**Background**

Parks, museums and event hirers want a giant spider that seems alive when visitors come close. A small builder of display figures will make it to order, about 40 a year, in the middle price range. The product is an animatronic giant spider model on its own stand. It stays in one place and moves its feelers, its mouth and all eight legs.

**Goals**

- It looks like a hairy spider about 1.2 m across. The stand passes as natural scenery.
- Leg tips and feeler tips each travel at least 80 mm, and the mouth's tip at least 30 mm.
- The legs stir one after another. No cycle is quicker than 1.5 seconds.
- A feeler gives way under a visitor's hand.
- Staff can reach the drives on site with hand tools. Visitors can't open the figure.

**Constraints**

- Floor space with the limbs moving: 1.5 x 1.5 m. Height with the stand: 800 mm at most.
- Mass without the control box: 65 kg at most.
- Nobody may climb on it, but it must survive a 25 kg child hanging on any leg tip (245 N), 100 N on the mouth, and someone leaning on the abdomen with 150 N downwards or 80 N sideways.
- It is held to the site's floor by M10 bolts, fitted from above and out of sight afterwards.
- A separate control box takes the mains and supplies 24 V at up to 4 A. No mains voltage may enter the figure.
- It runs through the opening day, indoors or under a roof, with damp air and occasional splashes.
- The maker has a general metal and model shop that cuts, bends, machines, welds, moulds, carves and paints. Local suppliers offer laser cutting, casting, printing, plating and plastics work.

## Design

**What the child on the leg decides**

The motion is light work. The hard case is 245 N on a leg tip. The longest leg's steel ends 632 mm from its hip, so the hip sees 245 x 0.632 = 155 N m. At the end of the leg's swing the same load lies 496 mm outside the feet and tries to roll the figure with 122 N m.

**Carrying the body without its legs**

If the spider stood on its legs, every tip would scrape at least 80 mm over the floor in each cycle. The legs therefore hang free. The lowest tip clears the floor by about 10 mm.

One central post would stand where the legs' common drive wants to be. Two posts, 400 mm apart, leave that place free and pass as tree trunks on a low rock. They are 42 x 3 mm tube. If the front post takes the child's load alone, 185 N m / 3,350 mm³ = 55 MPa, against 235 for S235.

A 40 x 30 mm box tube, the spine, joins the posts. Below, a 12 mm deck of 17 kg keeps weight low. Its feet stand 460 x 264 mm apart, as wide as the rock allows. Unbolted, the figure would tip at about 150 N on a front tip, so the floor bolts are part of the design. Two M10 bolts pass steel sleeves in the deck. Even if the nearer bolt held the roll alone, it would see 122 N m / 92 mm = 1.3 kN. Foam plugs hide both wells.

**Upright hips, so that the drive never feels the child**

Hinges that lift the legs would look lively, but they send the child's moment into the drive: 155 N m x 15/191 = 12 N m at the crank. The chosen motor is limited to 3.6. Upright pins carry that moment in steel, and the legs swing fore and aft.

Each hip is a fork between two 6 mm S355 rings with mid-planes 38.4 mm apart, so each ring takes 155 / 0.0384 = 4.0 kN. Across the pin hole that is 4,030 / (10 x 6) = 67 MPa. The 16 mm pin bends with 39 N m, or 98 MPa, against at least 190 for stainless 303. Two flanged composite bushes, with centres 19 mm apart, see 8.15 kN each, or 46 MPa, against about 250 for such bushes at rest.

The leg's core is 20 x 4 mm tube. At its root, 245 N x 616 mm / 684 mm³ = 221 MPa. S235 would leave 6 percent in hand, so it is S355, with a factor of 1.6.

**One crank for eight legs**

Eight motors would need eight cords up the post, and its 12 mm grommet has room for three. Instead, a slotted lever runs in from each hip to one crank pin with a 15 mm throw. The pin meets the eight levers from different directions, so the legs move as a wave. The levers are 3 mm thick at 3.6 mm pitch, a stack of 28.2 mm in a 32.4 mm gap.

The swing is 4.5 degrees each way at the front hips and about 7 at the rear ones. The tips travel 97 to 149 mm. A leg's weight puts roughly 4.3 N m on its bushes, which rub with about 0.7 N m. Through the levers all eight ask under 0.7 N m of the crank. The worm gear motor gives 1.8 N m at 30 rpm.

**Feelers and mouth from one turning motor**

A reversing motor would need end switches. A continuously turning crank sets the stroke by itself: 12 mm crank, 90 mm rod, 45 mm rocker and 100 mm between axes give 15.5 degrees each way. Both feelers sit on one 10 mm shaft in two flanged bearing units. The tips, 194 mm from the shaft, travel 104 mm.

The motor's rated 1 N m becomes 3.75 N m at mid-stroke. Two feelers, each about 0.11 kg beyond its hub and centred 100 mm out, ask about 0.2. A dowel on the rocker runs in a slotted lever on the mouth's hub, which nods 10.7 degrees each way and sinks as the feelers rise. The mouth's 10 mm core sees about 85 MPa of 235 under 100 N from the side.

A crank pushes very hard near the ends of its stroke, so a current limit alone can't protect a hand. A close-wound spring at each feeler's root opens at about 40 N x 4 mm = 0.16 N m, or 0.8 N at the tip. The feeler's own weight takes up more than half of that. Foam and skin add to that.

**Steel that suits forty a year**

The frame's plates are laser-cut, and its tubes and bars sawn or bent, then welded and painted. None of this needs dies of its own. The legs' crank, the feelers' hubs and the pivot pins are turned. The drive's cheeks are dowelled to a 20 mm bar, so the feelers' drive is built on the bench and screwed to the spine as a unit. Motors, bearings, bushes, rod ends, feet, plugs and screws are bought.

**Soft outside, hollow inside**

The abdomen is 567 mm long and 340 mm across. Solid foam would leave no frame to lean on, so a 35 mm foam wall lies over a cage of 6 mm rod. Body, mouth, trunks and rock are foamed in moulds, which gives the deep cavities without carving. Leg and feeler halves are shallow, at most 24 mm in a leg, and are routed, which spares moulds for ten different leg halves.

A brushed skin of mesh and silicone adds about 2 mm. Each feeler's ball keeps 4 mm of air from its socket after skinning. At each hip a slack fold of skin bridges the gap.

**Two cords up the front post**

Only 24 V enters, through a four-pin socket in the base. Two 5 mm twin cords run along the deck, up the front post, out through the grommet and through the upper leg ring to the motors. The control box needs two speed controllers.

**Assembly and the way back in**

Strut and front post are welded to the spine before the rings go on, because only 7.8 mm remains between upper ring and spine. The painted frame is bolted to the base through the rock. Drives follow, then nape and abdomen, legs, belly and trunks, and last the feelers and the hood.

The hood is the spider's crown on its own cage. Four M8 lock nuts hold it, reached through wells in the belly. Its silicone seam is slit for service and closed again.

A glued belly would shut in the hips and levers. Four M6 screws hold its halves instead, in wells of their own. They pull 30 mm washers against tapped bosses under the lower ring, and the foam rests on the washers. The front trunk blocks the belly's way down, so only silicone closes its seams, and its post stays free of adhesive. Behind it a visitor would find only the post and its four M10 foot screws, which take an 8 mm hex key. For service, hood and feelers come off first, then the trunk, with its seams slit, and the belly, with its seams and the folds of skin at the hips slit. All are closed again afterwards. Its right half goes before the left, which carries the chin.

**Check against the brief**

- Looks: size met, about 1.2 m from front leg tips to tail; the rest is to be judged on the first finished figure.
- Floor space: met, about 1.26 x 1.30 m with the legs swinging.
- Height: met, about 710 mm over the hairs.
- Mass: reckoned at 56 kg, to which skin and hard coat may add about 5; to be confirmed on the scales.
- Travel: met, with at least 97 mm at the legs, 104 at the feelers and 37 at the mouth.
- Cycle: met at the legs, with 2 seconds, and they move in turn. The feelers' motor can reach 70 rpm, or 0.9 seconds, so its speed controller is set to 30 and sealed there; to be tested.
- Child on a leg: core, pin, bushes and post hold by the sums above. The ring lugs' roots are estimated at 210 MPa of 355. The 20 mm strut behind has still to be worked out for a child on a hind leg. To be load-tested.
- Mouth: its core holds; the worm's grip under 100 N is to be tested, and so is the mouth once it gives way.
- Leaning on the abdomen: estimated at 126 MPa of 235 in the cage; to be tested.
- Supply: met, 24 V only, 62 W or 2.6 A; 3.2 A at the controllers' limits.
- Hidden M10 bolts: met.
- Feelers that give way: to be tested with the skin on.
- Opening-day running and splashes: to be tested. The feelers' bearings are sealed, the belly drains and the feelers' motor has a cover.
- Access: met for the feelers' and mouth's drive. Met for the hips and levers too: once a 13 mm socket and a 2.5 mm hex key have freed hood and feelers, belly and front trunk come off with a blade and a 5 mm hex key. The legs' motor can't be lifted out as drawn: its shaft must rise 10.8 mm to leave the crank, and the foam above the gearbox leaves 5. That tunnel must be made higher. Stripping down to a hip and taking out the legs' motor are then to be tried. Visitors can't undo the hood without a socket driver, nor the belly's screws without the key. How hard a pull the belly's foam stands at its washers is to be tested.
- Price range: not costed; parts and working hours must be priced before release.

Two more weak spots remain. The legs have no spring: at mid-swing a held leg tip can push with about 80 N, and harder near the ends. The mouth has none either. Visitors will touch both, so before release legs and mouth must be made to give way under a hand along their whole swing, yet still bear the child and the 100 N, with the push of a held tip measured. This need is missed. Which springs give way, at what load, and where they fit at hips and mouth has still to be worked out, and the model doesn't have them. And every strength figure for the legs assumes that the floor bolts are in.

design.py (build123d, millimetres) builds the pieces and their assembly, and ends with product, the parts list, where each made piece names the folder of its shop programs. Its other words: bodies: what moves as one, the first standing still; joins: how the copies of a body hold; joints: a tree, each at 0 in the pose drawn; flexible: thin and springy; loops: pins that close a linkage; cables: drawn only; order: each copy with the way it comes from, and how far; show: about six seconds of the product at work; stands: false if it is held, hung or bolted down; mounted: what a wall, door or bench holds; along: threaded on before the wire is fixed; in_place: wound, tied or threaded where it sits; yearly: how many are made in a year; spec: the ratings, loads, sizes and flows of such a product; drives: what moves each axis; tools: tool points with their payload. Part 1 of 3:

FILE: design.py
import math
import random
from functools import cache

from build123d import *


# ---------------------------------------------------------------- Rock and trunks
POST_PITCH = 400
ROCK_TOP, ROCK_GAP = 84, 4  # the skirt stays off the floor, and carries nothing
ROCK = [  # round the outline: x, y, then each of three beds as its height and the width of the ledge on it
    (-366, 0, (34, 3), (54, 12), (68, 40)), (-364, -80, (32, 3), (50, 12), (63, 46)), (-352, -140, (26, 3), (40, 12), (53, 56)),
    (-295, -166, (22, 4), (33, 18), (46, 52)), (-200, -166, (22, 4), (33, 24), (54, 38)), (-120, -163, (23, 4), (38, 28), (72, 18)),
    (-60, -161, (24, 3), (52, 28), (82, 8)), (0, -162, (26, 3), (58, 24), (82, 8)), (70, -164, (24, 4), (58, 22), (82, 8)),
    (160, -169, (28, 3), (57, 16), (81, 10)), (260, -173, (24, 3), (58, 6), (75, 30)), (335, -174, (27, 2), (52, 3), (69, 46)),
    (364, -162, (28, 2), (50, 3), (68, 50)), (365, -132, (27, 2), (50, 4), (69, 50)), (357, -80, (27, 3), (51, 5), (73, 44)),
    (358, 0, (28, 3), (53, 6), (75, 42)), (352, 80, (26, 3), (51, 5), (74, 44)), (318, 140, (27, 3), (50, 6), (73, 42)),
    (225, 168, (28, 4), (53, 7), (77, 28)), (135, 165, (26, 4), (50, 9), (76, 26)), (55, 150, (27, 3), (46, 8), (72, 28)),
    (-70, 160, (24, 4), (44, 12), (72, 30)), (-180, 172, (26, 4), (56, 24), (78, 24)), (-280, 180, (28, 4), (60, 44), (82, 20)),
    (-352, 166, (30, 3), (58, 34), (79, 26)), (-371, 95, (34, 3), (56, 16), (73, 40)),
]
ROCK_DRAFT, LEDGE_SLOPE = 0.12, 0.24
DECK_ROOM, FRAME_ROOM, ROOM_CORNER, PLUG_ROOM = 2, 5, 11, 56  # round the deck; round rails and pads; wide, for fingers on the plug
WELL_D, ROCK_PLUG, PLUG_SQUEEZE = 30, (42, 15), 0.6  # a socket reaches each floor bolt through a well, which a flush plug closes: its seat across, deep
TRUNK_RIBS, TRUNK_RIB = 8, {"front": 0, "rear": 1.5}  # ridges of the bark, and half their height
TRUNKS = {  # rows above the rock: height, front, back, half depth
    "front": [(0, -68, 66, 66), (12, -68, 62, 63), (26, -65, 58, 60), (40, -61, 57, 57), (54, -56, 57, 54), (68, -52, 56, 52), (82, -49, 54, 50), (96, -48, 50, 48),
              (110, -49, 46, 47), (124, -48, 47, 47), (138, -51, 50, 48), (152, -57, 54, 49), (166, -63, 57, 51), (180, -69, 58, 52), (194, -67, 52, 51),
              (208, -57, 44, 47), (222, -47, 38, 43), (238, -42, 35, 40), (258, -40, 35, 39), (280, -42, 38, 41)],
    "rear": [(0, -69, 68, 66), (25, -66, 62, 61), (55, -63, 59, 57), (85, -61, 59, 55), (115, -60, 57, 54), (145, -59, 54, 53), (170, -57, 57, 53),
             (195, -53, 69, 54), (220, -49, 66, 52), (250, -47, 60, 50), (280, -50, 58, 52)],
}
GNARLS = {  # ridges and furrows of a trunk's side, each from one place (x, height) to another: half width, rise; the far side is like the near one
    "front": [((-34, 178), (-27, 98), 9, -13), ((-54, 190), (-46, 150), 10, 9), ((-43, 135), (-42, 80), 7, 5), ((-4, 174), (2, 146), 18, 13), ((6, 128), (10, 88), 12, 7),
              ((-20, 72), (34, 16), 14, -16), ((-28, 46), (-34, 8), 18, 13), ((-4, 18), (4, 0), 12, 7), ((28, 66), (52, 10), 9, 10), ((30, 152), (32, 100), 8, -9),
              ((34, 184), (38, 172), 12, 7), ((-20, 212), (18, 202), 10, -7)],
    "rear": [],
}

# ---------------------------------------------------------------- Body, from the front post's axis at the level of the leg roots
LEG_LEVEL = 395
HEAD = [  # x, half width, underside, top, height of the widest line
    (-172, 3, 40, 48, 44), (-170, 18, 15, 72, 43), (-164, 36, -8, 96, 42), (-152, 54, -28, 117, 41), (-133, 73, -44, 141, 40), (-105, 92, -56, 162, 39),
    (-72, 107, -62, 177, 38), (-35, 118, -65, 185, 38), (3, 123, -66, 185, 38), (40, 122, -65, 177, 38), (76, 116, -62, 163, 38), (110, 106, -57, 145, 37),
    (142, 93, -50, 124, 35), (172, 77, -41, 102, 31), (198, 59, -31, 79, 26), (220, 39, -19, 57, 20), (235, 20, -5, 36, 16),
]
HEAD_FULLNESS = (2.1, 2.6)  # above and below the widest line; 2 is an ellipse
ABDOMEN = (150, 515, 132, 71)  # radii of nose, flank and tail, and the angle that the nose takes up
ABDOMEN_AT, ABDOMEN_DROOP = (292, 0, 127), 10
ABDOMEN_WALL = 35
VAULT, VAULT_AT = (78, 420, 91.5, 73), (-77, 0, 52)  # the room for the drives, an egg like the abdomen
NAPE_SEAM = [(118, 58), (170, 160)]  # the crown ends ahead of the abdomen's nose and passes between the last two hips, so that it lifts straight off
MOUTH_ROOM, MOUTH_ROOM_ZS = 72, (45, 57)  # a notch lets the crown down over the mouth, and the chin closes its foot: wide; the centres of its floor and roof
CHIN_BACK, CHIN_H = -153, 28
TUNNEL, TUNNEL_XS = (56, 110, 8), (100, 222)  # through nape and abdomen, for the legs' motor: wide, up to, corner
BELLY_POCKETS = [(-146, -40, 40, 28, 24), (-114, -40, 40, 20, 40)]  # front, back, half width, corner, depth
RING_ROOM, DRAIN_AT, DRAIN_D, NUT_WELL_D = 3, (-85, 14), 8, 22  # a socket driver reaches the hood's nuts through the wells
EYES = [(-137, 39, "large"), (-98, 65, "small"), (-46, 81, "large")]  # x, distance from the middle
EYE_SIZES = {"large": (32, 14), "small": (27, 12)}  # across, high
EYE_STEM, EYE_SINK = (8, 10), 2

# ---------------------------------------------------------------- Limbs: a path is straights, and bends as (angle, radius)
HIP_R, HIP_FLAT = 34, 23  # a hip's collar; a leg's covering starts this far from its pivot
COLLAR_FLAT, COLLAR_MOUTH, COLLAR_LIP, COLLAR_L = 18, 44, 8, 50  # a collar ends short of its leg, and a slack fold of skin bridges the two; it runs this far into the body
HIP_ROOM, LEVER_WAY, LEVER_WAY_L = 26, (38, 50, 12), 75  # in a collar, and from there in to the vault: wide, high, corner
BEND_R, TOE_R, EASE = 40, 300, 26  # a covering eases into each bend over this length
LEG_PATHS = {
    "front": [47, (28, BEND_R), 242, (-68, BEND_R), 225, (16, TOE_R), 95],
    "far front": [107, (42, BEND_R), 170, (-79, BEND_R), 382],
    "second": [70, (25, BEND_R), 124, (-91, BEND_R), 248, (26, TOE_R), 48],
    "third": [92, (24, BEND_R), 84, (-95, BEND_R), 246, (32, TOE_R), 40],
    "hind": [70, (41, BEND_R), 176, (-81, BEND_R), 316, (5, TOE_R), 72],
}
HIPS = {"front": (-67, 105), "second": (14, 122), "third": (105, 122), "hind": (178, 86)}
LEGS = [  # hip, side, kind, heading, roll of the knee toward the head; the hips are symmetric, and the far legs are posed as in mid-stride
    ("front", -1, "front", 126, 0), ("front", 1, "far front", 130, 0), ("second", -1, "second", 101.5, 0), ("second", 1, "second", 110, 42),
    ("third", -1, "third", 62.5, 0), ("third", 1, "third", 44, -17), ("hind", -1, "hind", 47, 0), ("hind", 1, "hind", 44, 0),
]
THIGH = [(0, 22), (0.12, 23), (0.32, 21), (0.6, 22), (0.82, 22), (1, 24)]  # share of the length, radius
SHIN = [(0.07, 21), (0.15, 18.5), (0.23, 18), (0.29, 19.5), (0.35, 17.5), (0.45, 16.5), (0.52, 18), (0.58, 16), (0.68, 15.5), (0.74, 17), (0.8, 15.5), (0.9, 16), (1, 13)]
KNOBBLY_SHIN = [(0.07, 20), (0.13, 18.5), (0.19, 19), (0.25, 22.5), (0.3, 18), (0.37, 17.5), (0.44, 18), (0.51, 21.5), (0.56, 17), (0.63, 16.5), (0.71, 17), (0.78, 20),
                (0.83, 16), (0.92, 16), (1, 14.5)]  # of the far front leg: each part swells to its knuckle, and the next steps in
PALP_AT, PALP_SPLAY, PALP_RISE = (-122, 70), 25, 21
PALP_PATH = [74, (-62, 30), 128]
PALP = [(0.12, 15), (0.25, 16), (0.37, 17.5), (0.48, 15.5), (0.58, 17.5), (0.68, 15), (0.79, 16), (0.9, 13.5), (1, 12)]
SKIN_T = 2  # of mesh and silicone, 1.5 to 2.5 as brushed
PALP_JOINT, PALP_PLAY, PALP_HOLLOW = 21, 4, 13  # the skinned ball's radius, its play in the skinned socket, and the room inside it for the hub
PALP_SCOOP, SCOOP_AT = 26, (-137, 78, 11)  # in the crown, for a palp's neck at the top of its stroke
JAW_AT, JAW_RISE, LOBE_START = (-140, 44), 12, 22  # the two mouth lobes lie together as one hooked mass, which starts this far from its pivot
LOBE_PATH = [41, (-110, 40), 16]
LOBE = [30, 31.5, 31.5, 29.5, 25.5, 21, 17.5]  # radii, evenly spaced
BRISTLE_D, BRISTLE_L, BRISTLE_LEAN = 0.9, 50, 0.18  # the lean is that of the fine hairs, toward the tail
BRISTLE_ROOT, NEEDLE_D = 14, 1
HAIR_D, HAIR_L, HAIR_ROOT, HAIR_STRAY = 0.4, 40, 8, 0.14  # the fine coat of abdomen and crown; each hair strays a little from upright
HAIR_PITCH, CROWN_HAIRS = 14, 620
HEAD_BARE, WAIST_BARE, THIGH_BARE = 48, 55, 68  # the underside stays bare, and the head below this height, a ring round the waist and where the hind thighs swing
KNEE_TUFT = [(-14, 15), (0, 40), (14, 15)]  # along the leg from the knee, and round it to each side
HIP_TUFT, SHIN_TUFT = [(12, 45)], [(-7, 35), (7, 60)]  # along and round the leg, from the hip and from the two upper knuckles
PALP_TUFT, ROOT_SHORT = [(110, 30), (165, 15)], 1.5  # along and round a palp, from its root; a limb's bristles stop this far short of its steel
KNUCKLES, KNOBBLY_KNUCKLES, CREASE = (0.29, 0.52, 0.74), (0.3, 0.56, 0.83), (5.5, 1)  # shares of the shin; a crease rings each: radius of its section, depth

# ---------------------------------------------------------------- Steelwork
# The figure is bolted down from above, by two M10 floor bolts through the anchor sleeves, which end level with the soles of the feet.
# The deck is as wide as the rock allows, with the feet at its edges
FOOT, FOOT_AT = (40, 36, 10, 8, 10), (230, 132)  # rubber foot: top, sole, height, thread, stud; x, y
ANCHOR_TUBE, ANCHOR_AT = (20, 3), (-76, 40)  # across, wall; x, y
DECK, DECK_T, DECK_CORNER = [(90, 138), (160, 152), (255, 152), (330, 112)], 12, 12  # a quarter of the outline
HAND_HOLE, SOCKET_NOTCH = 70, (70, 46)  # under the front post; behind the socket: long, wide
BASE_L, BASE_W, BASE_TUBE = 640, 210, (40, 30, 3, 4)  # tube: wide, high, wall, corner
PAD, PAD_T = (120, 190), 10  # a pad bridges the rails under each post
PLATE_T, FOOT_PLATE_D, FOOT_PCD = 6, 110, 80
CABLE_HOLE, CAP_W, CAP_T, SOCKET_Y = 20, 204, 2, -40
POST_D, POST_WALL, POST_HOLE_Z = 42, 3, 4
SPINE_TUBE, SPINE_X, SPINE_Z = (40, 30, 2, 3), (-26, 614), 45
SPACER_D, SPACER_HOLE, SPACER_SINK, SPACER_TAP_L = 12, 12.2, 15, 18  # plugs through the spine, tapped for the drive's screws; the countersink takes their weld
RING_GAP, RING_PLAY, RING_FRONT, RING_NOTCH = 32.4, 0.4, -52, (-32, 32)  # two leg rings, one above the other, make a fork at each hip
LUG_W, LUG_L, TONGUE_R, RING_CORNER = 22, 80, 35, 5
LUG_EYE, LUG_NECK = 26, 16  # a lug widens to an eye round its pin: across, and from how far in
LEAD_HOLE, LEAD_HOLE_AT = 22, (44, 28)
RING_SPACER = (12, 1.5)  # across, wall; they set the forks' height, and the hood's studs pass through them
BELLY_BOSS, BELLY_BOSS_AT, BELLY_WASHER = (12, 15), [(-20, 60), (115, 45)], (30, 2)  # under the lower ring, for the belly's screws: across, long; x, y; across, thick
STRUT_D, STRUT_X = 20, 148  # it hangs the rings' rear ends from the spine
CORE_D, CORE_WALL, CORE_SHORT = 20, 4, 24  # a 25 kg child on the longest leg's tip gives 220 MPa at its root, against 355; a core ends this far from the tip
CAP_SHANK, CAP_RIBS, CAP_GRIP = 11, 4, 0.1  # of the domed plug in each core's tip; its ribs, once folded, are this much wider than the bore
ROD_D, TIE_D, TIE_LAP = 6, 12, 2
HOOPS, STRINGERS, STRINGER_ENDS = (10, 90, 190, 285), (30, 90, 150, 210, 270, 330), (35, 30)
END_RINGS = (40, 35)  # round the nose and the tail from the axis; they tie the stringers' tips into a stiff cone at each end
TIED_HOOPS = {"long": (1, 2), "short": (0, 3)}  # every hoop stands on a tie across the spine
ARCHES, BOWS, BOW_END = (-45, 12, 73), (-70, -25, 25, 70), 20  # the bows end this far round the vault's tail
BROW, BOW_START = 35, 30  # round the vault's nose from its axis: the brow arch, and the bows' tips ahead of it
BOLTED_ARCHES, ARCH_D, ARCH_STUD, ARCH_THREAD, ARCH_HOLE = (1, 2), 8, 58, 66, 9  # these are of thicker rod; their threaded legs reach this far below the upper ring's top
LOBE_PIN_D, LOBE_PIN_SHORT = 10, 12
STUB_ROOT, STUB_L, PALP_SHORT = 3.5, 28, 14
NECK_D, NECK_WIRE, NECK_L, NECK_LAP = 10, 1.8, 60, 12  # a close-wound spring joins stub and core, so that a palp folds away under a hand
GLUE_GAP = 0.2

# ---------------------------------------------------------------- Drive of palps and mouth
MOTOR_AT = (-62, 80)  # x, z: 100 from the palp shaft
CRANK_R, ROD_L, ROCKER_L, ROCKER_ANGLE = 12, 90, 45, -11
CRANK_D, CRANK_HOLES = 42, ((CRANK_R, 0), (10, 90), (14, 270))  # the spare holes give a shorter and a longer stroke
ROCKER_BOSS, ROCKER_EYE = 13, 9
ARM_T, ARM_Y, BORE = 10, 1, 10
SHAFT_D, SHAFT_L, SHAFT_FLAT, FLAT_W, LEAD_IN = 9.98, 120, 4, 10, 0.5
HUB_D, HUB_L, HUB_BORE_L, HUB_SCREW_Z, HUB_CONE_Z = 22, 38, 19.5, 5, 25.5
HUB_PILOT, STUB_HOLE, HUB_TAP_L, DRILL_POINT = 9.8, 6.1, 12, 0.3
BLOCK_X, BLOCK_T = (-26, 66), 20  # bright bar between the cheeks, which lies flat on the spine
BLOCK_BOLT_XS, BLOCK_BOLT_Y, BLOCK_DOWEL_Y = (-16, 56), -7, 9
DOWEL_D, DOWEL_HOLE, BLOCK_DOWEL, CHEEK_DOWEL_L = 6, 6.1, (24, 5), 50  # long, and how far it stands out
CHEEK_BOLTS, CHEEK_DOWELS, CHEEK_CORNER, SHAFT_HOLE = (7, 33), (-4, 44), 8, 16
CHEEK_FOOT = [(-150, 18), (-136, -12), (-106, -31), (-90, -14), (-72, 34), (-32, 61), (BLOCK_X[1], 61)]
CHEEK_TOPS = {"near": [(BLOCK_X[1], 80), (-34, 80), (-104, 58), (-150, 56)], "far": [(BLOCK_X[1], 82), (44, 104), (-40, 104), (-82, 114), (-122, 56), (-150, 56)]}
BEARING_UNIT = (60, 36, 45, 7, 5.5, 12, 16, 15)  # KFL000: long, wide, bolts, hole, flange, housing, overall, inner ring
BEARING_TILT = 135
GEAR_D, MOTOR_PCD, MOTOR_MID, WORM_OFFSET, BUSH_D = 53, 42, 21, 25, 18
CAN_D, CAN_X, MOTOR_ENDS, MOTOR_SHAFT_L = 40, (30, 102), (-28, 111), 25
BLADE, BLADE_PITCH, BLADE_GRIP, MOTOR_PLUG_L = (15, 6.3, 0.8), 26, 0.04, 22
LINK_L, THIN_NUT, GRUB_Z = 50, 3, 14
COVER_T, COVER_X, COVER_TOP, COVER_LEGS, COVER_BEND = 1.5, (-26, 44), 103, (15, 34), (75, 4)
COVER_SCREWS, COVER_SCREW_Z = (-14, 32), 96
JAW_ARM, JAW_ARM_W, JAW_DOWEL_L = 20, 14, 16  # a second arm of the rocker; its dowel runs in the jaw lever's slot, and nods the mouth 11 degrees each way
JAW_DOWEL_HOLE = 5.98  # reamed under size, as only its fit keeps this m6 dowel in the rocker
JAW_HUB, JAW_LEVER_ENDS, JAW_LEVER_Y, JAW_SLOT = (20, 37.6), (14, 8), 15.5, 4  # across, long; the lever's two radii; its slot, from centre to centre
LEAD_D, CORD_D, PLUG_AT, PLUG_HEADING, PLUG_D, PLUG_L = 6, 5, (-190, -82), 14, 23.5, 45

# ---------------------------------------------------------------- Drive of the legs
# Each leg turns on an upright pin. Its slotted lever reaches in to one crank pin, which swings the eight in turn, as a wave that runs round the body
LEG_CRANK_X, LEG_CRANK_R, LEG_CRANK_ANGLE = 92, 15, 180
DISC_D, DISC_T, STEM_D, STEM_L, STEM_SCREW_Z, DISC_HOLE = 46, 13, 15.97, 39, 35.5, 52  # the stem runs in 16 mm bushes; the disc passes up through both rings
HOUSING_D, HOUSING_HOLE, HOUSING_SINK = 24, 24.2, 27
BOSS_D, BOSS_L, BOSS_SEAT, SEAT_D = 32, 30, 12, 20.2  # a leg's core stands in a seat, this far from the boss's axis
PIVOT_PINS = {"hip": (15.97, 16.04, 19, 44), "jaw": (SHAFT_D, 10.05, 13, 52)}  # across where it runs (f7), where it is pressed into the plate under its head, and at the head; long
PIVOT_HEAD_T = 1.5
LEVER_T, LEVER_W, LEVER_WAIST, SLOT_PLAY, SLOT_SPARE = 3, 24, 16, 0.3, 1.5
LEVER_LOW, LEVER_PITCH, LEVER_STACK = -13.6, 3.6, ("front", "hind", "second", "third")  # they lie greased one above the other, the front pair lowest
LEVERS = {"front": "long", "second": "middle", "third": "short", "hind": "short"}
MOUNT_Z, MOUNT_T, MOUNT_RIM, MOUNT_EAR = 69, 3, 2, 16  # the motor's plate
PILLAR_X, PILLAR_L = 14, 30  # behind the crank; they are welded to the spine's sides
LEG_PLUG, LEG_PLUG_GAP = (14, 30, 12), 2.5

# ---------------------------------------------------------------- Standard parts
CLEARS = {4: 4.5, 5: 5.5, 6: 6.6, 10: 11}  # clearance holes for screws
WASHERS = {4: (4.3, 9, 0.8), 5: (5.3, 10, 1), 6: (6.4, 12, 1.6), 8: (8.4, 16, 1.6), 10: (10.5, 20, 2)}
THIN_NUTS = {6: (10, THIN_NUT), 8: (13, 4)}  # across flats, high
LOCK_NUT = (13, 6.8, 12.2, 9.2)  # M8: across flats, height of the hexagon, collar, overall
EYE_END_D = 6  # bore in the ball (H7)
EYE_END_TH = 6  # thread
EYE_END_B = 9  # ball width
EYE_END_C = 6.75  # eye width
EYE_END_HEAD = 18  # eye diameter
EYE_END_BALL = 12.7  # ball diameter
EYE_END_H = 30  # ball's centre to the end of the shank
EYE_END_TL = 12  # thread length
EYE_END_NECK = 10  # shank diameter
EYE_END_AF = 11  # hexagon across flats
EYE_END_HEX = 5  # hexagon length
SOCKET_RING = 4  # pins on the circle
SOCKET_MID = 0  # pins in the middle, 0 or 1
SOCKET_PC = 11  # pins' circle
SOCKET_PIND = 2  # pin diameter
SOCKET_THREAD = 20  # thread, pitch 1 mm
SOCKET_FRONT = 13  # from the panel's back to the front end
SOCKET_FLANGE = 24  # flange diameter
SOCKET_FT = 2.5  # flange thickness
SOCKET_REAR = 20  # diameter behind the flange
SOCKET_BACK = 8.5  # from the panel's back to the insert's end
SOCKET_CUP = 5  # length of the solder cups
SOCKET_L = 26.5  # length overall
SOCKET_INSIDE = 17  # bore for the plug
SOCKET_NUT = 23  # nut across flats
SOCKET_NUTT = 2  # nut thickness
SOCKET_HOLE, SOCKET_FLOOR, CONTACT_L = 20.2, 1, 10.5  # GX20: the hole in the panel; the insert's face; the depth of the plug's contacts
PLUG_NOSE, PLUG_RING_Z = 16.7, (3.5, 15.5)
PLUG_CLAMP_D, LEAD_SLEEVE_L = 10, 20  # a GX20 plug's clamp takes a cable of 9 to 10, so a shrunk sleeve builds the thin lead up inside it
GROMMET_HOLE, GROMMET_BORE, GROMMET_FLANGE, GROMMET_BARB, GROMMET_LIP = 16, 12, 19, 17.2, 2
SLEEVE_D, SLEEVE_BORE, SLEEVE_L, SLEEVE_FLANGE = 20.6, 12, 18, 26  # rubber, 3 % over its hole
HIP_BUSH, PIVOT_BUSH, CRANK_BUSH, BUSH_WALL = (16, 12, 24), (10, 9, 18), (16, 12, 24), 1  # flanged composite bushes: bore, long, flange
SHOULDER, SHOULDER_THREAD, SHOULDER_NECK, SHOULDER_HEAD = (10, 30), (8, 13), (6.25, 2.8), (16, 7)  # ISO 7379: each across and long
GEARBOX, GEARBOX_END, GEARBOX_BOSS, GEARBOX_HOLES, GEARBOX_TAP_L = (58, 40, 33), 18, (13, 1), (48, 30), 6  # the legs' worm gear motor
LEG_CAN, LEG_SHAFT, LEG_SHAFT_FLAT, TAG, TAG_PITCH = (31.5, 52), (8, 15), (3, 12), (8, 0.5, 2.8), 20.8

# ---------------------------------------------------------------- Sizes that follow
SIDES = (-1, 1)  # the spider's left and right
DECK_TOP = FOOT[2] + DECK_T
BASE_Z = DECK_TOP + BASE_TUBE[1] / 2
RAIL_Y = (BASE_W - BASE_TUBE[0]) / 2
RAIL_TOP = DECK_TOP + BASE_TUBE[1]
PAD_TOP = RAIL_TOP + PAD_T
ANCHOR_L = RAIL_TOP
POST_XS = (-POST_PITCH / 2, POST_PITCH / 2)
POST_FOOT = PAD_TOP + PLATE_T
SPINE_UNDER, SPINE_TOP = SPINE_Z - SPINE_TUBE[1] / 2, SPINE_Z + SPINE_TUBE[1] / 2
POST_L = LEG_LEVEL + SPINE_UNDER - POST_FOOT
POST_HOLE_UP = LEG_LEVEL + POST_HOLE_Z - POST_FOOT
RING_TOP = RING_GAP / 2 + PLATE_T
RING_UNDER = -RING_TOP
STRUT_L = SPINE_UNDER - RING_UNDER
DISC_TOP = SPINE_UNDER - BUSH_WALL - RING_PLAY / 2
PILLAR_Y = (SPINE_TUBE[0] + SPACER_D) / 2
GEARBOX_MID = GEARBOX_END - GEARBOX[0] / 2
LEG_CAN_END = GEARBOX_END - GEARBOX[0] - LEG_CAN[1]
BLOCK_Z = SPINE_TOP + BLOCK_T / 2
CHEEK_IN = SPINE_TUBE[0] / 2
CHEEK_OUT = CHEEK_IN + PLATE_T
HUB_Y = CHEEK_OUT + BEARING_UNIT[6]
PALP_BALL, PALP_SOCKET = PALP_JOINT - SKIN_T, PALP_JOINT + PALP_PLAY + SKIN_T  # as routed: under and over size by the skin
HUB_STUB_Z = PALP_AT[1] - HUB_Y
NECK_FROM = STUB_L - STUB_ROOT - NECK_LAP
LINK_Y = ARM_Y - THIN_NUT - EYE_END_B / 2
MIN_Z = (Align.CENTER, Align.CENTER, Align.MIN)
MAX_Z = (Align.CENTER, Align.CENTER, Align.MAX)
BODY = Pos(POST_XS[0], 0, LEG_LEVEL)
UPRIGHT = Rot(90, 0, 0)  # stands what is drawn in XY in the figure's side view, with +Z to its left
ABDOMEN_PLACE = Pos(ABDOMEN_AT) * Rot(0, ABDOMEN_DROOP, 0) * UPRIGHT
TRUNK_PLACES = {which: Pos(x, 0, ROCK_TOP) * UPRIGHT for which, x in zip(TRUNKS, POST_XS)}
LEG_PLACES = [(kind, Pos(HIPS[hip][0], side * HIPS[hip][1]) * Rot(0, 0, side * heading) * Rot(-side * roll, 0, 0) * UPRIGHT) for hip, side, kind, heading, roll in LEGS]
PALP_PLACES = {side: Pos(PALP_AT[0], side * PALP_AT[1]) * Rot(0, PALP_RISE, 0) * Rot(0, 0, 180 - side * PALP_SPLAY) * UPRIGHT for side in SIDES}
LOBE_PLACE = Pos(JAW_AT[0], 0, JAW_AT[1]) * Rot(0, JAW_RISE, 0) * Rot(0, 0, 180) * UPRIGHT


def polar(r, angle):
    return Vector(r * math.cos(math.radians(angle)), r * math.sin(math.radians(angle)))


def corners(at):
    return [Vector(end * at[0], side * at[1]) for end in SIDES for side in SIDES]


def heading_of(way):
    return math.degrees(math.atan2(way.Y, way.X))


SHAFT_XZ, MOTOR_XZ = Vector(PALP_AT[0], 0), Vector(MOTOR_AT)
ROCKER_PIN = SHAFT_XZ + polar(ROCKER_L, ROCKER_ANGLE)
PIN_REACH = (ROCKER_PIN - MOTOR_XZ).length
CRANK_ANGLE = heading_of(ROCKER_PIN - MOTOR_XZ) + math.degrees(math.acos((CRANK_R**2 + PIN_REACH**2 - ROD_L**2) / (2 * CRANK_R * PIN_REACH)))
CRANK_PIN = MOTOR_XZ + polar(CRANK_R, CRANK_ANGLE)
FLAT_ANGLE = 180 - PALP_RISE  # the way that the palp shaft's flats face
FLAT_YS = (-HUB_Y - HUB_SCREW_Z, ARM_Y + ARM_T / 2, HUB_Y + HUB_SCREW_Z)
BEARING_BOLTS = [SHAFT_XZ + polar(side * BEARING_UNIT[2] / 2, BEARING_TILT) for side in SIDES]
MOTOR_BOLTS = [polar(MOTOR_PCD / 2, angle) for angle in (0, 120, 240)]
ANCHORS = [Vector(ANCHOR_AT[0], side * ANCHOR_AT[1]) for side in SIDES]
FOOT_BOLTS = [polar(FOOT_PCD / 2, angle) for angle in (45, 135, 225, 315)]
JAW_XZ = Vector(JAW_AT)
JAW_HEADING = heading_of(JAW_XZ - SHAFT_XZ)
JAW_DOWEL = SHAFT_XZ + polar(JAW_ARM, JAW_HEADING)
ROCKER_DOWEL = polar(JAW_ARM, JAW_HEADING - ROCKER_ANGLE)
LEG_CRANK = Vector(LEG_CRANK_X, 0)
LEG_CRANK_PIN = LEG_CRANK + polar(LEG_CRANK_R, LEG_CRANK_ANGLE)
PIVOTS = [Vector(HIPS[hip][0], side * HIPS[hip][1]) for hip, side, *_ in LEGS]
INWARD = [Pos(at) * Rot(0, 0, heading_of(LEG_CRANK - at)) for at in PIVOTS]  # X points from a hip to the crank's axis, as its lever does at mid-swing
OUTWARD = [Pos(at) * Rot(0, 0, side * heading + heading_of(LEG_CRANK - at) - heading_of(LEG_CRANK_PIN - at)) for at, (_, side, _, heading, _) in zip(PIVOTS, LEGS)]  # along its leg then
LEVER_REACH = {which: round((LEG_CRANK - Vector(HIPS[hip])).length) for hip, which in LEVERS.items()}
GEARBOX_BOLTS = [Vector(GEARBOX_MID, 0) + at / 2 for at in corners(GEARBOX_HOLES)]
PILLARS = [Vector(PILLAR_X, side * PILLAR_Y) for side in SIDES]
BELLY_BOSSES = [Vector(x, side * y) for side in SIDES for x, y in BELLY_BOSS_AT]


# ================================================================ Paths and outer forms
def path_of(steps, start=(0, 0), heading=0):
    """A centre line in XY, from straights and bends."""
    edges, at = [], Vector(start)
    for step in steps:
        if isinstance(step, tuple):
            angle, r = step
            side = math.copysign(90, angle)
            centre = at + polar(r, heading + side)
            edges.append(Edge.make_three_point_arc(at, *(centre + polar(r, heading - side + angle * k) for k in (0.5, 1))))
            heading += angle
        else:
            edges.append(Edge.make_line(at, at + polar(step, heading)))
        at = edges[-1] @ 1
    return Wire(edges)


def run(steps):
    return sum(math.radians(abs(s[0])) * s[1] if isinstance(s, tuple) else s for s in steps)


def core_of(steps, root, short):
    """The path of a limb's steel core: it starts some way out from the pivot, and stops short of the tip."""
    return [steps[0] + root, *steps[1:-1], steps[-1] - short], (-root, 0), 0


def across(path, s):
    """The plane square to a path, s along it."""
    t = min(max(s, 0), path.length)
    way = path % (t / path.length)
    return Plane(path @ (t / path.length) + way * (s - t), x_dir=(0, 0, 1), z_dir=way)


def bent_rod(d, steps, start=(0, 0), heading=0, wall=0):
    path = path_of(steps, start, heading)
    with BuildPart() as rod:
        with BuildSketch(across(path, 0)):
            Circle(d / 2)
            if wall:
                Circle(d / 2 - wall, mode=Mode.SUBTRACT)
        sweep(path=path)
    return rod.part


def eased(rows, at):
    """The value between rows of (place, value), with no kink at a row."""
    for (a, u), (b, v) in zip(rows, rows[1:]):
        if at <= b:
            return u + (v - u) * (1 - math.cos(math.pi * max(at - a, 0) / (b - a))) / 2
    return rows[-1][1]


def dome(centre, r, angles):
    """Stations (place along the path, radius) over a ball."""
    return [(centre + polar(r, a).X, polar(r, a).Y) for a in angles]


def limb(path, girth, pitch, side, ball=()):
    """Half of a round limb, lofted along a path to a round tip, on one side of the path's plane. It starts at a ball, or is cut square."""
    first, (last, tip) = girth[0][0], girth[-1]
    count = round((last - first) / pitch)
    places = [first + (last - first) * k / count for k in range(0 if ball else -9, count) if ball or k]
    with BuildPart() as form:
        for s, r in [*ball, *((s, eased(girth, s)) for s in places), *dome(last, tip, (90, 62, 42, 26, 12))]:
            behind, here, ahead = (across(path, s + k * EASE).origin for k in (-1, 0, 1))
            with BuildSketch(Plane(here, x_dir=(0, 0, 1), z_dir=ahead - behind)):
                with BuildLine():
                    arc = ThreePointArc(polar(side * r, 100), (side * r, 0), polar(side * r, -100))
                    Line(arc @ 1, arc @ 0)
                make_face()
        loft()
        split(bisect_by=Plane.XY, keep=keep(side))
        if not ball:
            with Locations((first, 0)):
                Box(20 * pitch, 20 * pitch, 20 * pitch, align=(Align.MAX, Align.CENTER, Align.CENTER), mode=Mode.SUBTRACT)
    return form.part


def closed_curve(points):
    return Edge.make_spline([Vector(p) for p in points], periodic=True, parameters=list(range(len(points) + 1)))


def egg_steps(shape, wall=0):
    nose, flank, tail, turn = shape
    last = math.degrees(math.asin((flank - nose) * math.sin(math.radians(turn)) / (flank - tail)))
    return [(-turn, nose - wall), (turn + last - 180, flank - wall), (-last, tail - wall)]


def flank_centre(shape):
    return polar(shape[1] - shape[0], -shape[3])


def egg_girth(shape, wall, x):
    """The radius of an egg's flank at x."""
    return math.sqrt((shape[1] - wall) ** 2 - (x - flank_centre(shape).X) ** 2) + flank_centre(shape).Y


def egg_side(shape, wall=0):
    """Half the outline of an egg of three arcs, with the nose's centre at the origin."""
    return path_of(egg_steps(shape, wall), (wall - shape[0], 0), 90)


def egg_plan(shape, wall=0):
    side = egg_side(shape, wall)
    return Face(Wire([*side.edges(), *side.mirror(Plane.XZ).edges()]))


def egg(shape, wall=0, turn=360):
    side = egg_side(shape, wall)
    with BuildPart() as form:
        revolve(Face(Wire([*side.edges(), Edge.make_line(side @ 1, side @ 0)])), Axis.X, turn)
    return form.part


@cache
def head_form():
    with BuildPart() as form:
        for x, half, under, top, mid in HEAD:
            points = []
            for k in range(24):
                way = polar(1, 15 * k - 90)
                high, n = (top - mid, HEAD_FULLNESS[0]) if way.Y > 0 else (mid - under, HEAD_FULLNESS[1])
                way /= (abs(way.X) ** n + abs(way.Y) ** n) ** (1 / n)
                points.append((half * way.X, mid + high * way.Y))
            with BuildSketch(Plane.YZ.offset(x)):
                make_face(closed_curve(points))
        loft()
    return form.part


@cache
def abdomen_form():
    return ABDOMEN_PLACE * Rot(90, 0, 0) * egg(ABDOMEN)


def knee_of(kind):
    steps = LEG_PATHS[kind]
    return run(steps[:3]) + run(steps[3:4]) / 2


def leg_girth(kind):
    shin = KNOBBLY_SHIN if kind == "far front" else SHIN
    knee, last = knee_of(kind), run(LEG_PATHS[kind]) - shin[-1][1]
    return [(HIP_FLAT + share * (knee - HIP_FLAT), r) for share, r in THIGH] + [(knee + share * (last - knee), r) for share, r in shin]


def knuckles_of(kind):
    knee, last = knee_of(kind), leg_girth(kind)[-1][0]
    return [knee + share * (last - knee) for share in (KNOBBLY_KNUCKLES if kind == "far front" else KNUCKLES)]


def leg_form(kind, side):
    return limb(path_of(LEG_PATHS[kind]), leg_girth(kind), 10 if kind == "far front" else 14, side)


def palp_form(side):
    last = run(PALP_PATH) - PALP[-1][1]
    ball = dome(0, PALP_BALL, (172, 156, 136, 114, 92, 71)) + [(0.7 * PALP_BALL, PALP[0][1] + 1)]
    return limb(path_of(PALP_PATH), [(share * last, r) for share, r in PALP], 9, side, ball)


def lobe_form(side):
    pitch = (run(LOBE_PATH) - LOBE[-1] - LOBE_START) / (len(LOBE) - 1)
    return limb(path_of(LOBE_PATH), [(LOBE_START + k * pitch, r) for k, r in enumerate(LOBE)], pitch, side)


def gnarl(which, at):
    """How far the ridges and furrows raise a trunk's side at a place."""
    total = 0
    for start, end, width, rise in GNARLS[which]:
        line, off = Vector(end) - Vector(start), Vector(at) - Vector(start)
        off -= line * min(max(off.dot(line) / line.dot(line), 0), 1)
        total += rise * math.exp(-((off.length / width) ** 2))
    return total


@cache
def trunk_form(which):
    with BuildPart() as form:
        for height, front, back, half in TRUNKS[which]:
            points = []
            for k in range(6 * TRUNK_RIBS):
                angle = 90 + 60 * k / TRUNK_RIBS
                way, rib = polar(1, angle), TRUNK_RIB[which] * (polar(1, TRUNK_RIBS * angle).X - 1)
                x = (front + back) / 2 + ((back - front) / 2 + rib) * way.X
                points.append((x, (half + rib + gnarl(which, (x, height))) * way.Y))
            with BuildSketch(Plane.XZ.offset(-height)):
                make_face(closed_curve(points))
        loft()
    return form.part


@cache
def rock_form():
    """Three beds, each a steep face with a sharp edge and a ledge above it. The last ledge rises to the level top."""
    length, width = max(row[0] for row in ROCK), max(row[1] for row in ROCK)
    slopes = []
    for x, y, *beds in ROCK:
        steps = [(0, ROCK_GAP)]
        for k, (height, ledge) in enumerate(beds, 1):
            edge = steps[-1][0] + ROCK_DRAFT * (height - steps[-1][1])
            steps += [(edge, height), (edge + ledge, ROCK_TOP if k == len(beds) else height + LEDGE_SLOPE * ledge)]
        slopes.append([(x * (1 - inset / length), y * (1 - inset / width), z) for inset, z in steps])
    with BuildPart() as form:
        add(Solid.make_loft([Wire([closed_curve(ring)]) for ring in zip(*slopes)], ruled=True))
    return form.part


def on_skin(form, inside, way):
    """Where a ray from inside leaves a form: the point, and the skin's normal."""
    return max(form.find_intersection_points(Axis(inside, way)), key=lambda hit: (hit[0] - Vector(inside)).dot(Vector(way)))


@cache
def eye_places():
    hits = [(size, on_skin(head_form(), (x, side * y, VAULT_AT[2]), (0, 0, 1))) for x, y, size in EYES for side in SIDES]
    return [(size, Plane(point - normal * EYE_SINK, z_dir=normal).location) for size, (point, normal) in hits]


def spread(count, stretch):
    """Directions to the spider's right, spread evenly over a long egg."""
    rings = [(1 - (2 * k + 1) / count, 137.5 * k % 180) for k in range(count)]
    return [Vector(stretch * x, polar(math.sqrt(1 - x * x), angle).Y, polar(math.sqrt(1 - x * x), angle).X) for x, angle in rings]


def coat(roots):
    """Hairs that are threaded into the sponge one by one, each at a point and along the skin's normal there."""
    chance = random.Random(1)
    with BuildPart() as hair:
        with Locations((0, 0, -HAIR_ROOT)):
            Cylinder(HAIR_D / 2, HAIR_L, align=MIN_Z)
    ways = [normal + (BRISTLE_LEAN, 0, 0) + Vector(*(chance.uniform(-HAIR_STRAY, HAIR_STRAY) for _ in "xyz")) for _, normal in roots]
    return Compound([hair.solid().moved(Plane(point, z_dir=way).location) for (point, _), way in zip(roots, ways)])


def make_abdomen_hair():
    side, chance, roots = egg_side(ABDOMEN), random.Random(2), []
    waist, rows = Vector(ABDOMEN_AT) - Vector(ABDOMEN[0], 0), round(side.length / HAIR_PITCH)
    for row in range(rows):
        count = round(2 * math.pi * (side @ ((row + 0.5) / rows)).Y / HAIR_PITCH)
        for k in range(count):
            along, turn = (row + chance.uniform(0.2, 0.8)) / rows, 360 * (k + row / 2 + chance.uniform(-0.3, 0.3)) / count
            root = Plane(ABDOMEN_PLACE * Rot(turn, 0, 0) * Pos(side @ along) * Rot(0, 0, heading_of(side % along)))
            if root.y_dir.Z > -0.4 and root.origin.Z > HEAD_BARE + 10 and (root.origin - waist).length > WAIST_BARE + max(waist.Z - root.origin.Z, 0):
                roots.append((root.origin, root.y_dir))
    thighs = [(place * path_of(LEG_PATHS[kind][:3])).positions([k / 20 for k in range(21)]) for kind, place in LEG_PLACES if kind == "hind"]
    return coat([(point, normal) for point, normal in roots if all((point - at).length > THIGH_BARE for thigh in thighs for at in thigh)])


def make_crown_hair():
    hits = [on_skin(head_form(), (0, 0, VAULT_AT[2]), way) for way in spread(CROWN_HAIRS, 1.3) if way.Z > -0.1]
    roots = [(Vector(point.X, side * point.Y, point.Z), Vector(normal.X, side * normal.Y, normal.Z)) for point, normal in hits for side in SIDES if point.Y > HAIR_PITCH / 4]
    return coat([(point, normal) for point, normal in roots if point.Z > HEAD_BARE and EYES[0][0] < point.X < NAPE_SEAM[0][0] - HAIR_PITCH
                 and all((point - place.position).length > 0.8 * EYE_SIZES[size][0] for size, place in eye_places())])


def limb_bristles(steps, core_d, tufts, side):
    return [across(path_of(steps), s).location * Rot(0, 0, side * angle - 90) * Pos(core_d / 2 + ROOT_SHORT + BRISTLE_ROOT, 0) * Rot(0, 90, 0) for s, angle in tufts]


def leg_bristles(kind, side):
    spots = [(HIP_FLAT, HIP_TUFT), (knee_of(kind), KNEE_TUFT), *((s, SHIN_TUFT) for s in knuckles_of(kind)[:2])]
    return limb_bristles(LEG_PATHS[kind], CORE_D, [(s + along, angle) for s, tuft in spots for along, angle in tuft], side)


def palp_bristles(side):
    return limb_bristles(PALP_PATH, ROD_D, PALP_TUFT, side)


def needle_holes(places):
    with BuildPart() as holes:
        with Locations(places):
            Cylinder(NEEDLE_D / 2, 2 * BRISTLE_ROOT)
    return holes.part


# ================================================================ Sponge coverings
def keep(side):
    return Keep.TOP if side > 0 else Keep.BOTTOM


def core_room(d, core):
    """The room for a limb's core, with a round end."""
    with BuildPart() as groove:
        add(bent_rod(d, *core))
        with Locations(across(path_of(*core), run(core[0])).location):
            Sphere(d / 2, arc_size1=0, align=MIN_Z)
    return groove.part


def hollowed(form, *rooms):
    with BuildPart() as covering:
        add(form)
        for room in rooms:
            add(room, mode=Mode.SUBTRACT)
    return covering.part


def limb_half(form, d, core):
    """Half a limb's covering, with the groove for its core."""
    return hollowed(form, core_room(d, core))


def leg_core(kind):
    return core_of(LEG_PATHS[kind], -BOSS_SEAT, CORE_SHORT)


PALP_CORE = core_of(PALP_PATH, NECK_LAP - NECK_FROM - NECK_L, PALP_SHORT)
PALP_NECK = [NECK_FROM + NECK_L], (0, 0), 0  # the groove for stub and spring
LOBE_CORE = core_of(LOBE_PATH, -JAW_HUB[0] / 2, LOBE_PIN_SHORT)


def make_leg_half(kind, side):
    with BuildPart() as half:
        add(limb_half(leg_form(kind, side), CORE_D, leg_core(kind)))
        for s in knuckles_of(kind):
            with Locations(across(path_of(LEG_PATHS[kind]), s).location * Rot(0, 0, 90 + side * 90)):
                Torus(eased(leg_girth(kind), s) + CREASE[0] - CREASE[1], CREASE[0], rotation=(0, 0, 180), mode=Mode.SUBTRACT)
        add(needle_holes(leg_bristles(kind, side)), mode=Mode.SUBTRACT)
    return half.part


def make_lobe_half(side):
    return limb_half(lobe_form(side), LOBE_PIN_D, LOBE_CORE)


def palp_hub_axis(side):
    """From the middle of a palp's ball in along the shaft, for the half on that side."""
    return Vector(-polar(1, PALP_SPLAY).Y, 0, side * polar(1, PALP_SPLAY).X)


def make_palp_half(side, inner):
    with BuildPart() as half:
        add(limb_half(limb_half(palp_form(side), NECK_D, PALP_NECK), ROD_D, PALP_CORE))
        Sphere(PALP_HOLLOW, rotation=(0, 0, 90), mode=Mode.SUBTRACT)
        add(needle_holes(palp_bristles(side)), mode=Mode.SUBTRACT)
        if inner:
            with Locations(Plane((0, 0, 0), z_dir=palp_hub_axis(side)).location):
                Cylinder((HUB_D + GLUE_GAP) / 2, 2 * PALP_BALL, align=MIN_Z, mode=Mode.SUBTRACT)
    return half.part


def tunnel(foot):
    """The way for the legs' motor, from a height up."""
    wide, top, corner = TUNNEL
    with BuildPart() as way:
        with BuildSketch(Plane.YZ.offset(TUNNEL_XS[0])):
            with Locations((0, (top + foot) / 2)):
                RectangleRounded(wide, top - foot, corner)
        extrude(amount=TUNNEL_XS[1] - TUNNEL_XS[0])
    return way.part


def abdomen_half_form(side):
    with BuildPart() as form:
        add(egg(ABDOMEN, turn=180), rotation=(90 - side * 90, 0, 0))
    return form.part


def abdomen_rooms(side):
    to_here = ABDOMEN_PLACE.inverse()
    with BuildPart() as rooms:
        add(egg(ABDOMEN, ABDOMEN_WALL), rotation=(-side * 90, 0, 0))
        with Locations(to_here):
            add(tunnel(SPINE_Z))
        with Locations(to_here * Pos(TUNNEL_XS[0], 0, SPINE_Z)):  # the way in for the spine
            Box(ABDOMEN_AT[0] - TUNNEL_XS[0], SPINE_TUBE[0] + 2 * GLUE_GAP, SPINE_TUBE[1] + 2 * GLUE_GAP, align=(Align.MIN, Align.CENTER, Align.CENTER))
        with Locations(to_here * Pos(POST_PITCH, 0, SPINE_Z)):  # and for the rear post
            Cylinder(POST_D / 2 + GLUE_GAP, 3 * SPINE_Z, align=MAX_Z)
    return rooms.part


def make_abdomen_half(side):
    return hollowed(abdomen_half_form(side), abdomen_rooms(side))

def collar(inward, outward):
    """A sleeve that stands out of the body round a hip's pivot, and ends in a ball."""
    with BuildPart() as sleeve:
        with BuildSketch(Plane(inward * UPRIGHT)):
            with BuildLine():
                RadiusArc((-HIP_R, 0), (0, HIP_R), HIP_R)
                Polyline((0, HIP_R), (COLLAR_L, HIP_R), (COLLAR_L, 0), (-HIP_R, 0))
            make_face()
        revolve(axis=Axis(inward.position, Plane(inward).x_dir))
        split(bisect_by=Plane(outward * Rot(0, 90, 0)).offset(COLLAR_FLAT), keep=Keep.BOTTOM)
        fillet(sleeve.faces().filter_by(GeomType.PLANE).sort_by_distance(inward.position)[0].edges(), COLLAR_LIP)
    return sleeve.part


@cache
def front_body():
    """The whole front body with its eight collars, less the abdomen's seat."""
    with BuildPart() as body:
        add(head_form())
        for inward, outward in zip(INWARD, OUTWARD):
            add(collar(inward, outward))
        add(abdomen_form(), mode=Mode.SUBTRACT)
    return body.part


@cache
def limb_rooms():
    """In each collar, the room for fork and boss, the mouth for the core and the way in for the lever; the palps' sockets, and the way for their shaft."""
    with BuildPart() as rooms:
        for inward, outward in zip(INWARD, OUTWARD):
            with Locations(inward):
                Sphere(HIP_ROOM)
            with Locations(outward * Rot(0, 90, 0)):
                Cylinder(COLLAR_MOUTH / 2, HIP_FLAT, align=MIN_Z)
            with BuildSketch(Plane(inward * Plane.YZ.location)):
                RectangleRounded(*LEVER_WAY)
            extrude(amount=LEVER_WAY_L)
        with BuildSketch():  # round the rings' tongue
            with Locations((STRUT_X, 0)):
                Circle(TONGUE_R + RING_ROOM)
        extrude(amount=RING_TOP + RING_ROOM, both=True)
        for side in SIDES:
            with Locations(Pos(PALP_AT[0], side * PALP_AT[1]) * Rot(side * 90, 0, 0) * Rot(0, 0, side * 90)):
                Sphere(PALP_SOCKET)
        with Locations(Pos(PALP_AT[0], 0) * UPRIGHT * Rot(0, 0, 90)):
            Cylinder(HUB_D / 2 + PALP_PLAY, 2 * PALP_AT[1])
    return rooms.part


def vault():
    with BuildPart() as room:
        add(Pos(VAULT_AT) * egg(VAULT, turn=180))
        extrude(Pos(VAULT_AT) * egg_plan(VAULT), VAULT_AT[2] + RING_ROOM, dir=(0, 0, -1))
    return room.part


def upper_form(mode):
    """The front body above the legs' level: the nape behind the seam, or the crown ahead of it."""
    half = [*NAPE_SEAM, (ABDOMEN_AT[0], NAPE_SEAM[-1][1])]
    with BuildPart() as form:
        add(front_body())
        split(bisect_by=Plane.XY, keep=Keep.TOP)
        with BuildSketch():
            Polygon(*((x, -y) for x, y in half), *reversed(half), align=None)
        extrude(amount=LEG_LEVEL, both=True, mode=mode)
    return form.part


def crown_form():
    return upper_form(Mode.SUBTRACT)


def nape_form():
    return upper_form(Mode.INTERSECT)


def mouth_room(low):
    """From the jaw's pivot forward: a round roof, and a round floor about a height."""
    with BuildPart() as room:
        with BuildSketch(Plane.YZ.offset(JAW_AT[0])):
            with Locations((0, (MOUTH_ROOM_ZS[1] + low) / 2)):
                SlotCenterToCenter(MOUTH_ROOM_ZS[1] - low, MOUTH_ROOM, rotation=90)
        extrude(amount=HEAD[0][0] - JAW_AT[0] - RING_ROOM)
    return room.part


def palp_scoop():
    with BuildPart() as scoop:
        Sphere(PALP_SCOOP, arc_size1=0, align=MIN_Z)
        Cylinder(PALP_SCOOP, PALP_SCOOP, align=MAX_Z)
    return scoop.part


def crown_rooms():
    with BuildPart() as rooms:
        add(vault())
        add(limb_rooms())
        add(mouth_room(-RING_ROOM))
        for side in SIDES:
            with Locations(Pos(SCOOP_AT[0], side * SCOOP_AT[1], SCOOP_AT[2]) * Rot(0, 0, side * 90)):
                add(palp_scoop())
    return rooms.part


def make_crown():
    with BuildPart() as crown:
        add(hollowed(crown_form(), crown_rooms()))
        for _, place in eye_places():
            with Locations(place * Pos(0, 0, -EYE_STEM[1] - 1)):
                Cylinder(EYE_STEM[0] / 2, 2 * EYE_STEM[1], align=MIN_Z, mode=Mode.SUBTRACT)
    return crown.part


def nape_rooms():
    with BuildPart() as rooms:
        add(vault())
        add(limb_rooms())
        add(tunnel(-RING_TOP))
    return rooms.part


def make_nape():
    return hollowed(nape_form(), nape_rooms())


def chin_form():
    with BuildPart() as form:
        add(head_form())
        with Locations((CHIN_BACK, 0)):
            Box(MOUTH_ROOM, MOUTH_ROOM, CHIN_H, align=(Align.MAX, Align.CENTER, Align.MIN), mode=Mode.INTERSECT)
    return form.part


def make_chin():
    return hollowed(chin_form(), mouth_room(MOUTH_ROOM_ZS[0]))


def belly_form(side):
    with BuildPart() as form:
        add(front_body())
        split(bisect_by=Plane.XY, keep=Keep.BOTTOM)
        split(bisect_by=Plane.ZX, keep=keep(side))
    return form.part


@cache
def belly_rooms():
    through = RING_ROOM - min(row[2] for row in HEAD)
    with BuildPart() as rooms:
        add(limb_rooms())
        with BuildSketch():  # round the lower leg ring
            add(Pos(VAULT_AT[0], 0) * egg_plan(VAULT))
            split(bisect_by=Plane.YZ.offset(RING_FRONT - 28))
            fillet(vertices().group_by(Axis.X)[0], 12)
        extrude(amount=RING_UNDER - RING_ROOM)
        for front, back, half, corner, depth in BELLY_POCKETS:  # under the bearings, and under the rocker
            with BuildSketch():
                with Locations(((front + back) / 2, 0)):
                    RectangleRounded(back - front, 2 * half, corner)
            extrude(amount=-depth)
        with Locations(*(Pos(PALP_AT[0], side * PALP_AT[1]) * Rot(-side * 90, 0, 0) * Rot(0, 0, -side * 90) for side in SIDES)):  # the way off the shaft for a palp
            Cylinder(PALP_JOINT + SKIN_T, PALP_SOCKET, align=MIN_Z)
        Cylinder(POST_D / 2 + GLUE_GAP, through, align=MAX_Z)
        with Locations(*((DRAIN_AT[0], side * DRAIN_AT[1]) for side in SIDES)):
            Cylinder(DRAIN_D / 2, through, align=MAX_Z)
        with Locations(HOOD_STUDS):
            Cylinder(NUT_WELL_D / 2, through, align=MAX_Z)
        with Locations(BELLY_BOSSES):
            Cylinder((BELLY_BOSS[0] + RING_PLAY) / 2, through, align=MAX_Z)
        with Locations(*((at.X, at.Y, RING_UNDER - BELLY_BOSS[1]) for at in BELLY_BOSSES)):  # the foam rests on the washers
            Cylinder(BELLY_WASHER[0] / 2 + 1, through, align=MAX_Z)
    return rooms.part


def make_belly_half(side):
    return hollowed(belly_form(side), belly_rooms())


def trunk_half_form(which, side):
    with BuildPart() as form:
        add(trunk_form(which))
        split(bisect_by=Plane.XY, keep=keep(side))
    return form.part


def trunk_rooms(which):
    """The seat of the body that stands on a trunk, and the way for its post."""
    with BuildPart() as post:
        Cylinder(POST_D / 2 + GLUE_GAP, 2 * POST_L, rotation=(90, 0, 0))
    return TRUNK_PLACES[which].inverse() * BODY * (head_form() if which == "front" else abdomen_form()), post.part


def make_trunk_half(which, side):
    return hollowed(trunk_half_form(which, side), *trunk_rooms(which))


def deck_plan():
    half = [*((-x, y) for x, y in reversed(DECK)), *DECK]
    with BuildSketch() as plan:
        Polygon(*((x, -y) for x, y in half), *reversed(half), align=None)
        fillet(plan.vertices(), DECK_CORNER)
    return plan.sketch


def rock_rooms():
    with BuildPart() as rooms:
        with BuildSketch():  # over the deck
            add(deck_plan())
            offset(amount=DECK_ROOM)
        extrude(amount=DECK_TOP)
        with BuildSketch():  # over the rails, and the way in to the socket
            RectangleRounded(BASE_L + 2 * FRAME_ROOM, BASE_W + 2 * FRAME_ROOM, ROOM_CORNER)
            with Locations((BASE_L / 2, SOCKET_Y)):
                Rectangle(2 * PLUG_L, PLUG_ROOM)
        extrude(amount=RAIL_TOP)
        with BuildSketch():  # over the pads
            with GridLocations(POST_PITCH, 0, 2, 1):
                RectangleRounded(PAD[0] + 2 * FRAME_ROOM, PAD[1] + 2 * FRAME_ROOM, ROOM_CORNER)
        extrude(amount=PAD_TOP)
        with GridLocations(POST_PITCH, 0, 2, 1):  # round the foot plates, under the trunks
            Cylinder(FOOT_PLATE_D / 2 + 2, ROCK_TOP + FRAME_ROOM, align=MIN_Z)
    return rooms.part


def rock_wells():
    """Over the anchor sleeves, each with a seat for its plug."""
    with BuildPart() as wells:
        with Locations(*((at.X, at.Y, ROCK_TOP - ROCK_PLUG[1]) for at in ANCHORS)):
            Cylinder(ROCK_PLUG[0] / 2, 2 * ROCK_PLUG[1], align=MIN_Z)
            Cylinder(WELL_D / 2, ROCK_TOP - ROCK_PLUG[1] - DECK_TOP, align=MAX_Z)
    return wells.part


def make_rock():
    return hollowed(rock_form(), rock_rooms(), rock_wells())


def make_rock_plug():
    with BuildPart() as plug:
        Cylinder((ROCK_PLUG[0] + PLUG_SQUEEZE) / 2, ROCK_PLUG[1], align=MIN_Z)
    return plug.part


def eye_dome_r(size):
    d, high = EYE_SIZES[size]
    return (d * d / 4 + high * high) / (2 * high)


def make_eye(size):
    (d, high), (stem, long) = EYE_SIZES[size], EYE_STEM
    with BuildPart() as eye:
        with BuildSketch(Plane.XZ):
            with BuildLine():
                Polyline((0, high), (0, -long), (stem / 2 - LEAD_IN, -long), (stem / 2, LEAD_IN - long), (stem / 2, 0), (d / 2, 0))
                RadiusArc((d / 2, 0), (0, high), -eye_dome_r(size))
            make_face()
        revolve(axis=Axis.Z)
    return eye.part


# ================================================================ Steelwork
def box_tube(size, length):
    wide, high, wall, corner = size
    with BuildPart() as tube:
        with BuildSketch(Plane.YZ):
            RectangleRounded(wide, high, corner)
            RectangleRounded(wide - 2 * wall, high - 2 * wall, corner - wall, mode=Mode.SUBTRACT)
        extrude(amount=length / 2, both=True)
    return tube.part


def make_rail():
    return box_tube(BASE_TUBE, BASE_L)


def make_rail_cap():
    with BuildPart() as cap:
        with BuildSketch():
            RectangleRounded(BASE_TUBE[1], CAP_W, 3)
            with Locations((0, SOCKET_Y)):  # for a GX20 panel socket
                Circle(SOCKET_HOLE / 2, mode=Mode.SUBTRACT)
        extrude(amount=CAP_T)
    return cap.part


def make_deck():
    with BuildPart() as deck:
        with BuildSketch():
            add(deck_plan())
            with Locations((POST_XS[0], 0)):
                Circle(HAND_HOLE / 2, mode=Mode.SUBTRACT)
            with Locations((DECK[-1][0], SOCKET_Y)):
                RectangleRounded(2 * SOCKET_NOTCH[0], SOCKET_NOTCH[1], DECK_CORNER, mode=Mode.SUBTRACT)
            with Locations(corners(FOOT_AT)):
                Circle(FOOT[3] / 2, mode=Mode.SUBTRACT)  # M8
            with Locations(ANCHORS):
                Circle((ANCHOR_TUBE[0] + RING_PLAY) / 2, mode=Mode.SUBTRACT)
        extrude(amount=DECK_T)
    return deck.part


def make_anchor_sleeve():
    d, wall = ANCHOR_TUBE
    with BuildPart() as sleeve:
        Cylinder(d / 2, ANCHOR_L, align=MIN_Z)
        Hole(d / 2 - wall)  # passes an M10 floor bolt, with 2 of play all round
    return sleeve.part


def make_pad():
    with BuildPart() as pad:
        with BuildSketch():
            RectangleRounded(*PAD, 10)
            Circle(CABLE_HOLE / 2, mode=Mode.SUBTRACT)
            with Locations(FOOT_BOLTS):
                Circle(5, mode=Mode.SUBTRACT)  # M10
        extrude(amount=PAD_T)
    return pad.part


def make_foot_plate():
    with BuildPart() as plate:
        with BuildSketch():
            Circle(FOOT_PLATE_D / 2)
            Circle(CABLE_HOLE / 2, mode=Mode.SUBTRACT)
            with Locations(FOOT_BOLTS):
                Circle(CLEARS[10] / 2, mode=Mode.SUBTRACT)
        extrude(amount=PLATE_T)
    return plate.part


def make_post():
    with BuildPart() as post:
        with BuildSketch():
            Circle(POST_D / 2)
            Circle(POST_D / 2 - POST_WALL, mode=Mode.SUBTRACT)
        extrude(amount=POST_L)
        with Locations(Pos(0, 0, POST_HOLE_UP) * Rot(0, 90, 0)):  # for the lead's grommet
            Cylinder(GROMMET_HOLE / 2, POST_D, align=MIN_Z, mode=Mode.SUBTRACT)
    return post.part


def make_spine():
    with BuildPart() as spine:
        with Locations((sum(SPINE_X) / 2, 0)):
            add(box_tube(SPINE_TUBE, SPINE_X[1] - SPINE_X[0]))
        with Locations(*(Pos(x, BLOCK_BOLT_Y, side * SPINE_TUBE[1] / 2) * Rot(90 - side * 90, 0, 0) for x in BLOCK_BOLT_XS for side in SIDES)):
            CounterSinkHole(SPACER_HOLE / 2, SPACER_SINK / 2, SPINE_TUBE[1] / 2, counter_sink_angle=90)
        with Locations(*((x, BLOCK_DOWEL_Y) for x in BLOCK_BOLT_XS)):
            Cylinder(DOWEL_HOLE / 2, SPINE_TUBE[1], align=MIN_Z, mode=Mode.SUBTRACT)
        with Locations(*(Pos(LEG_CRANK_X, 0, side * SPINE_TUBE[1] / 2) * Rot(90 - side * 90, 0, 0) for side in SIDES)):
            CounterSinkHole(HOUSING_HOLE / 2, HOUSING_SINK / 2, SPINE_TUBE[1] / 2, counter_sink_angle=90)
    return spine.part


def make_spine_spacer():
    with BuildPart() as spacer:
        Cylinder(SPACER_D / 2, SPINE_TUBE[1], align=MAX_Z)
        Hole(2.5)
        Hole(3, SPACER_TAP_L)  # M6
    return spacer.part
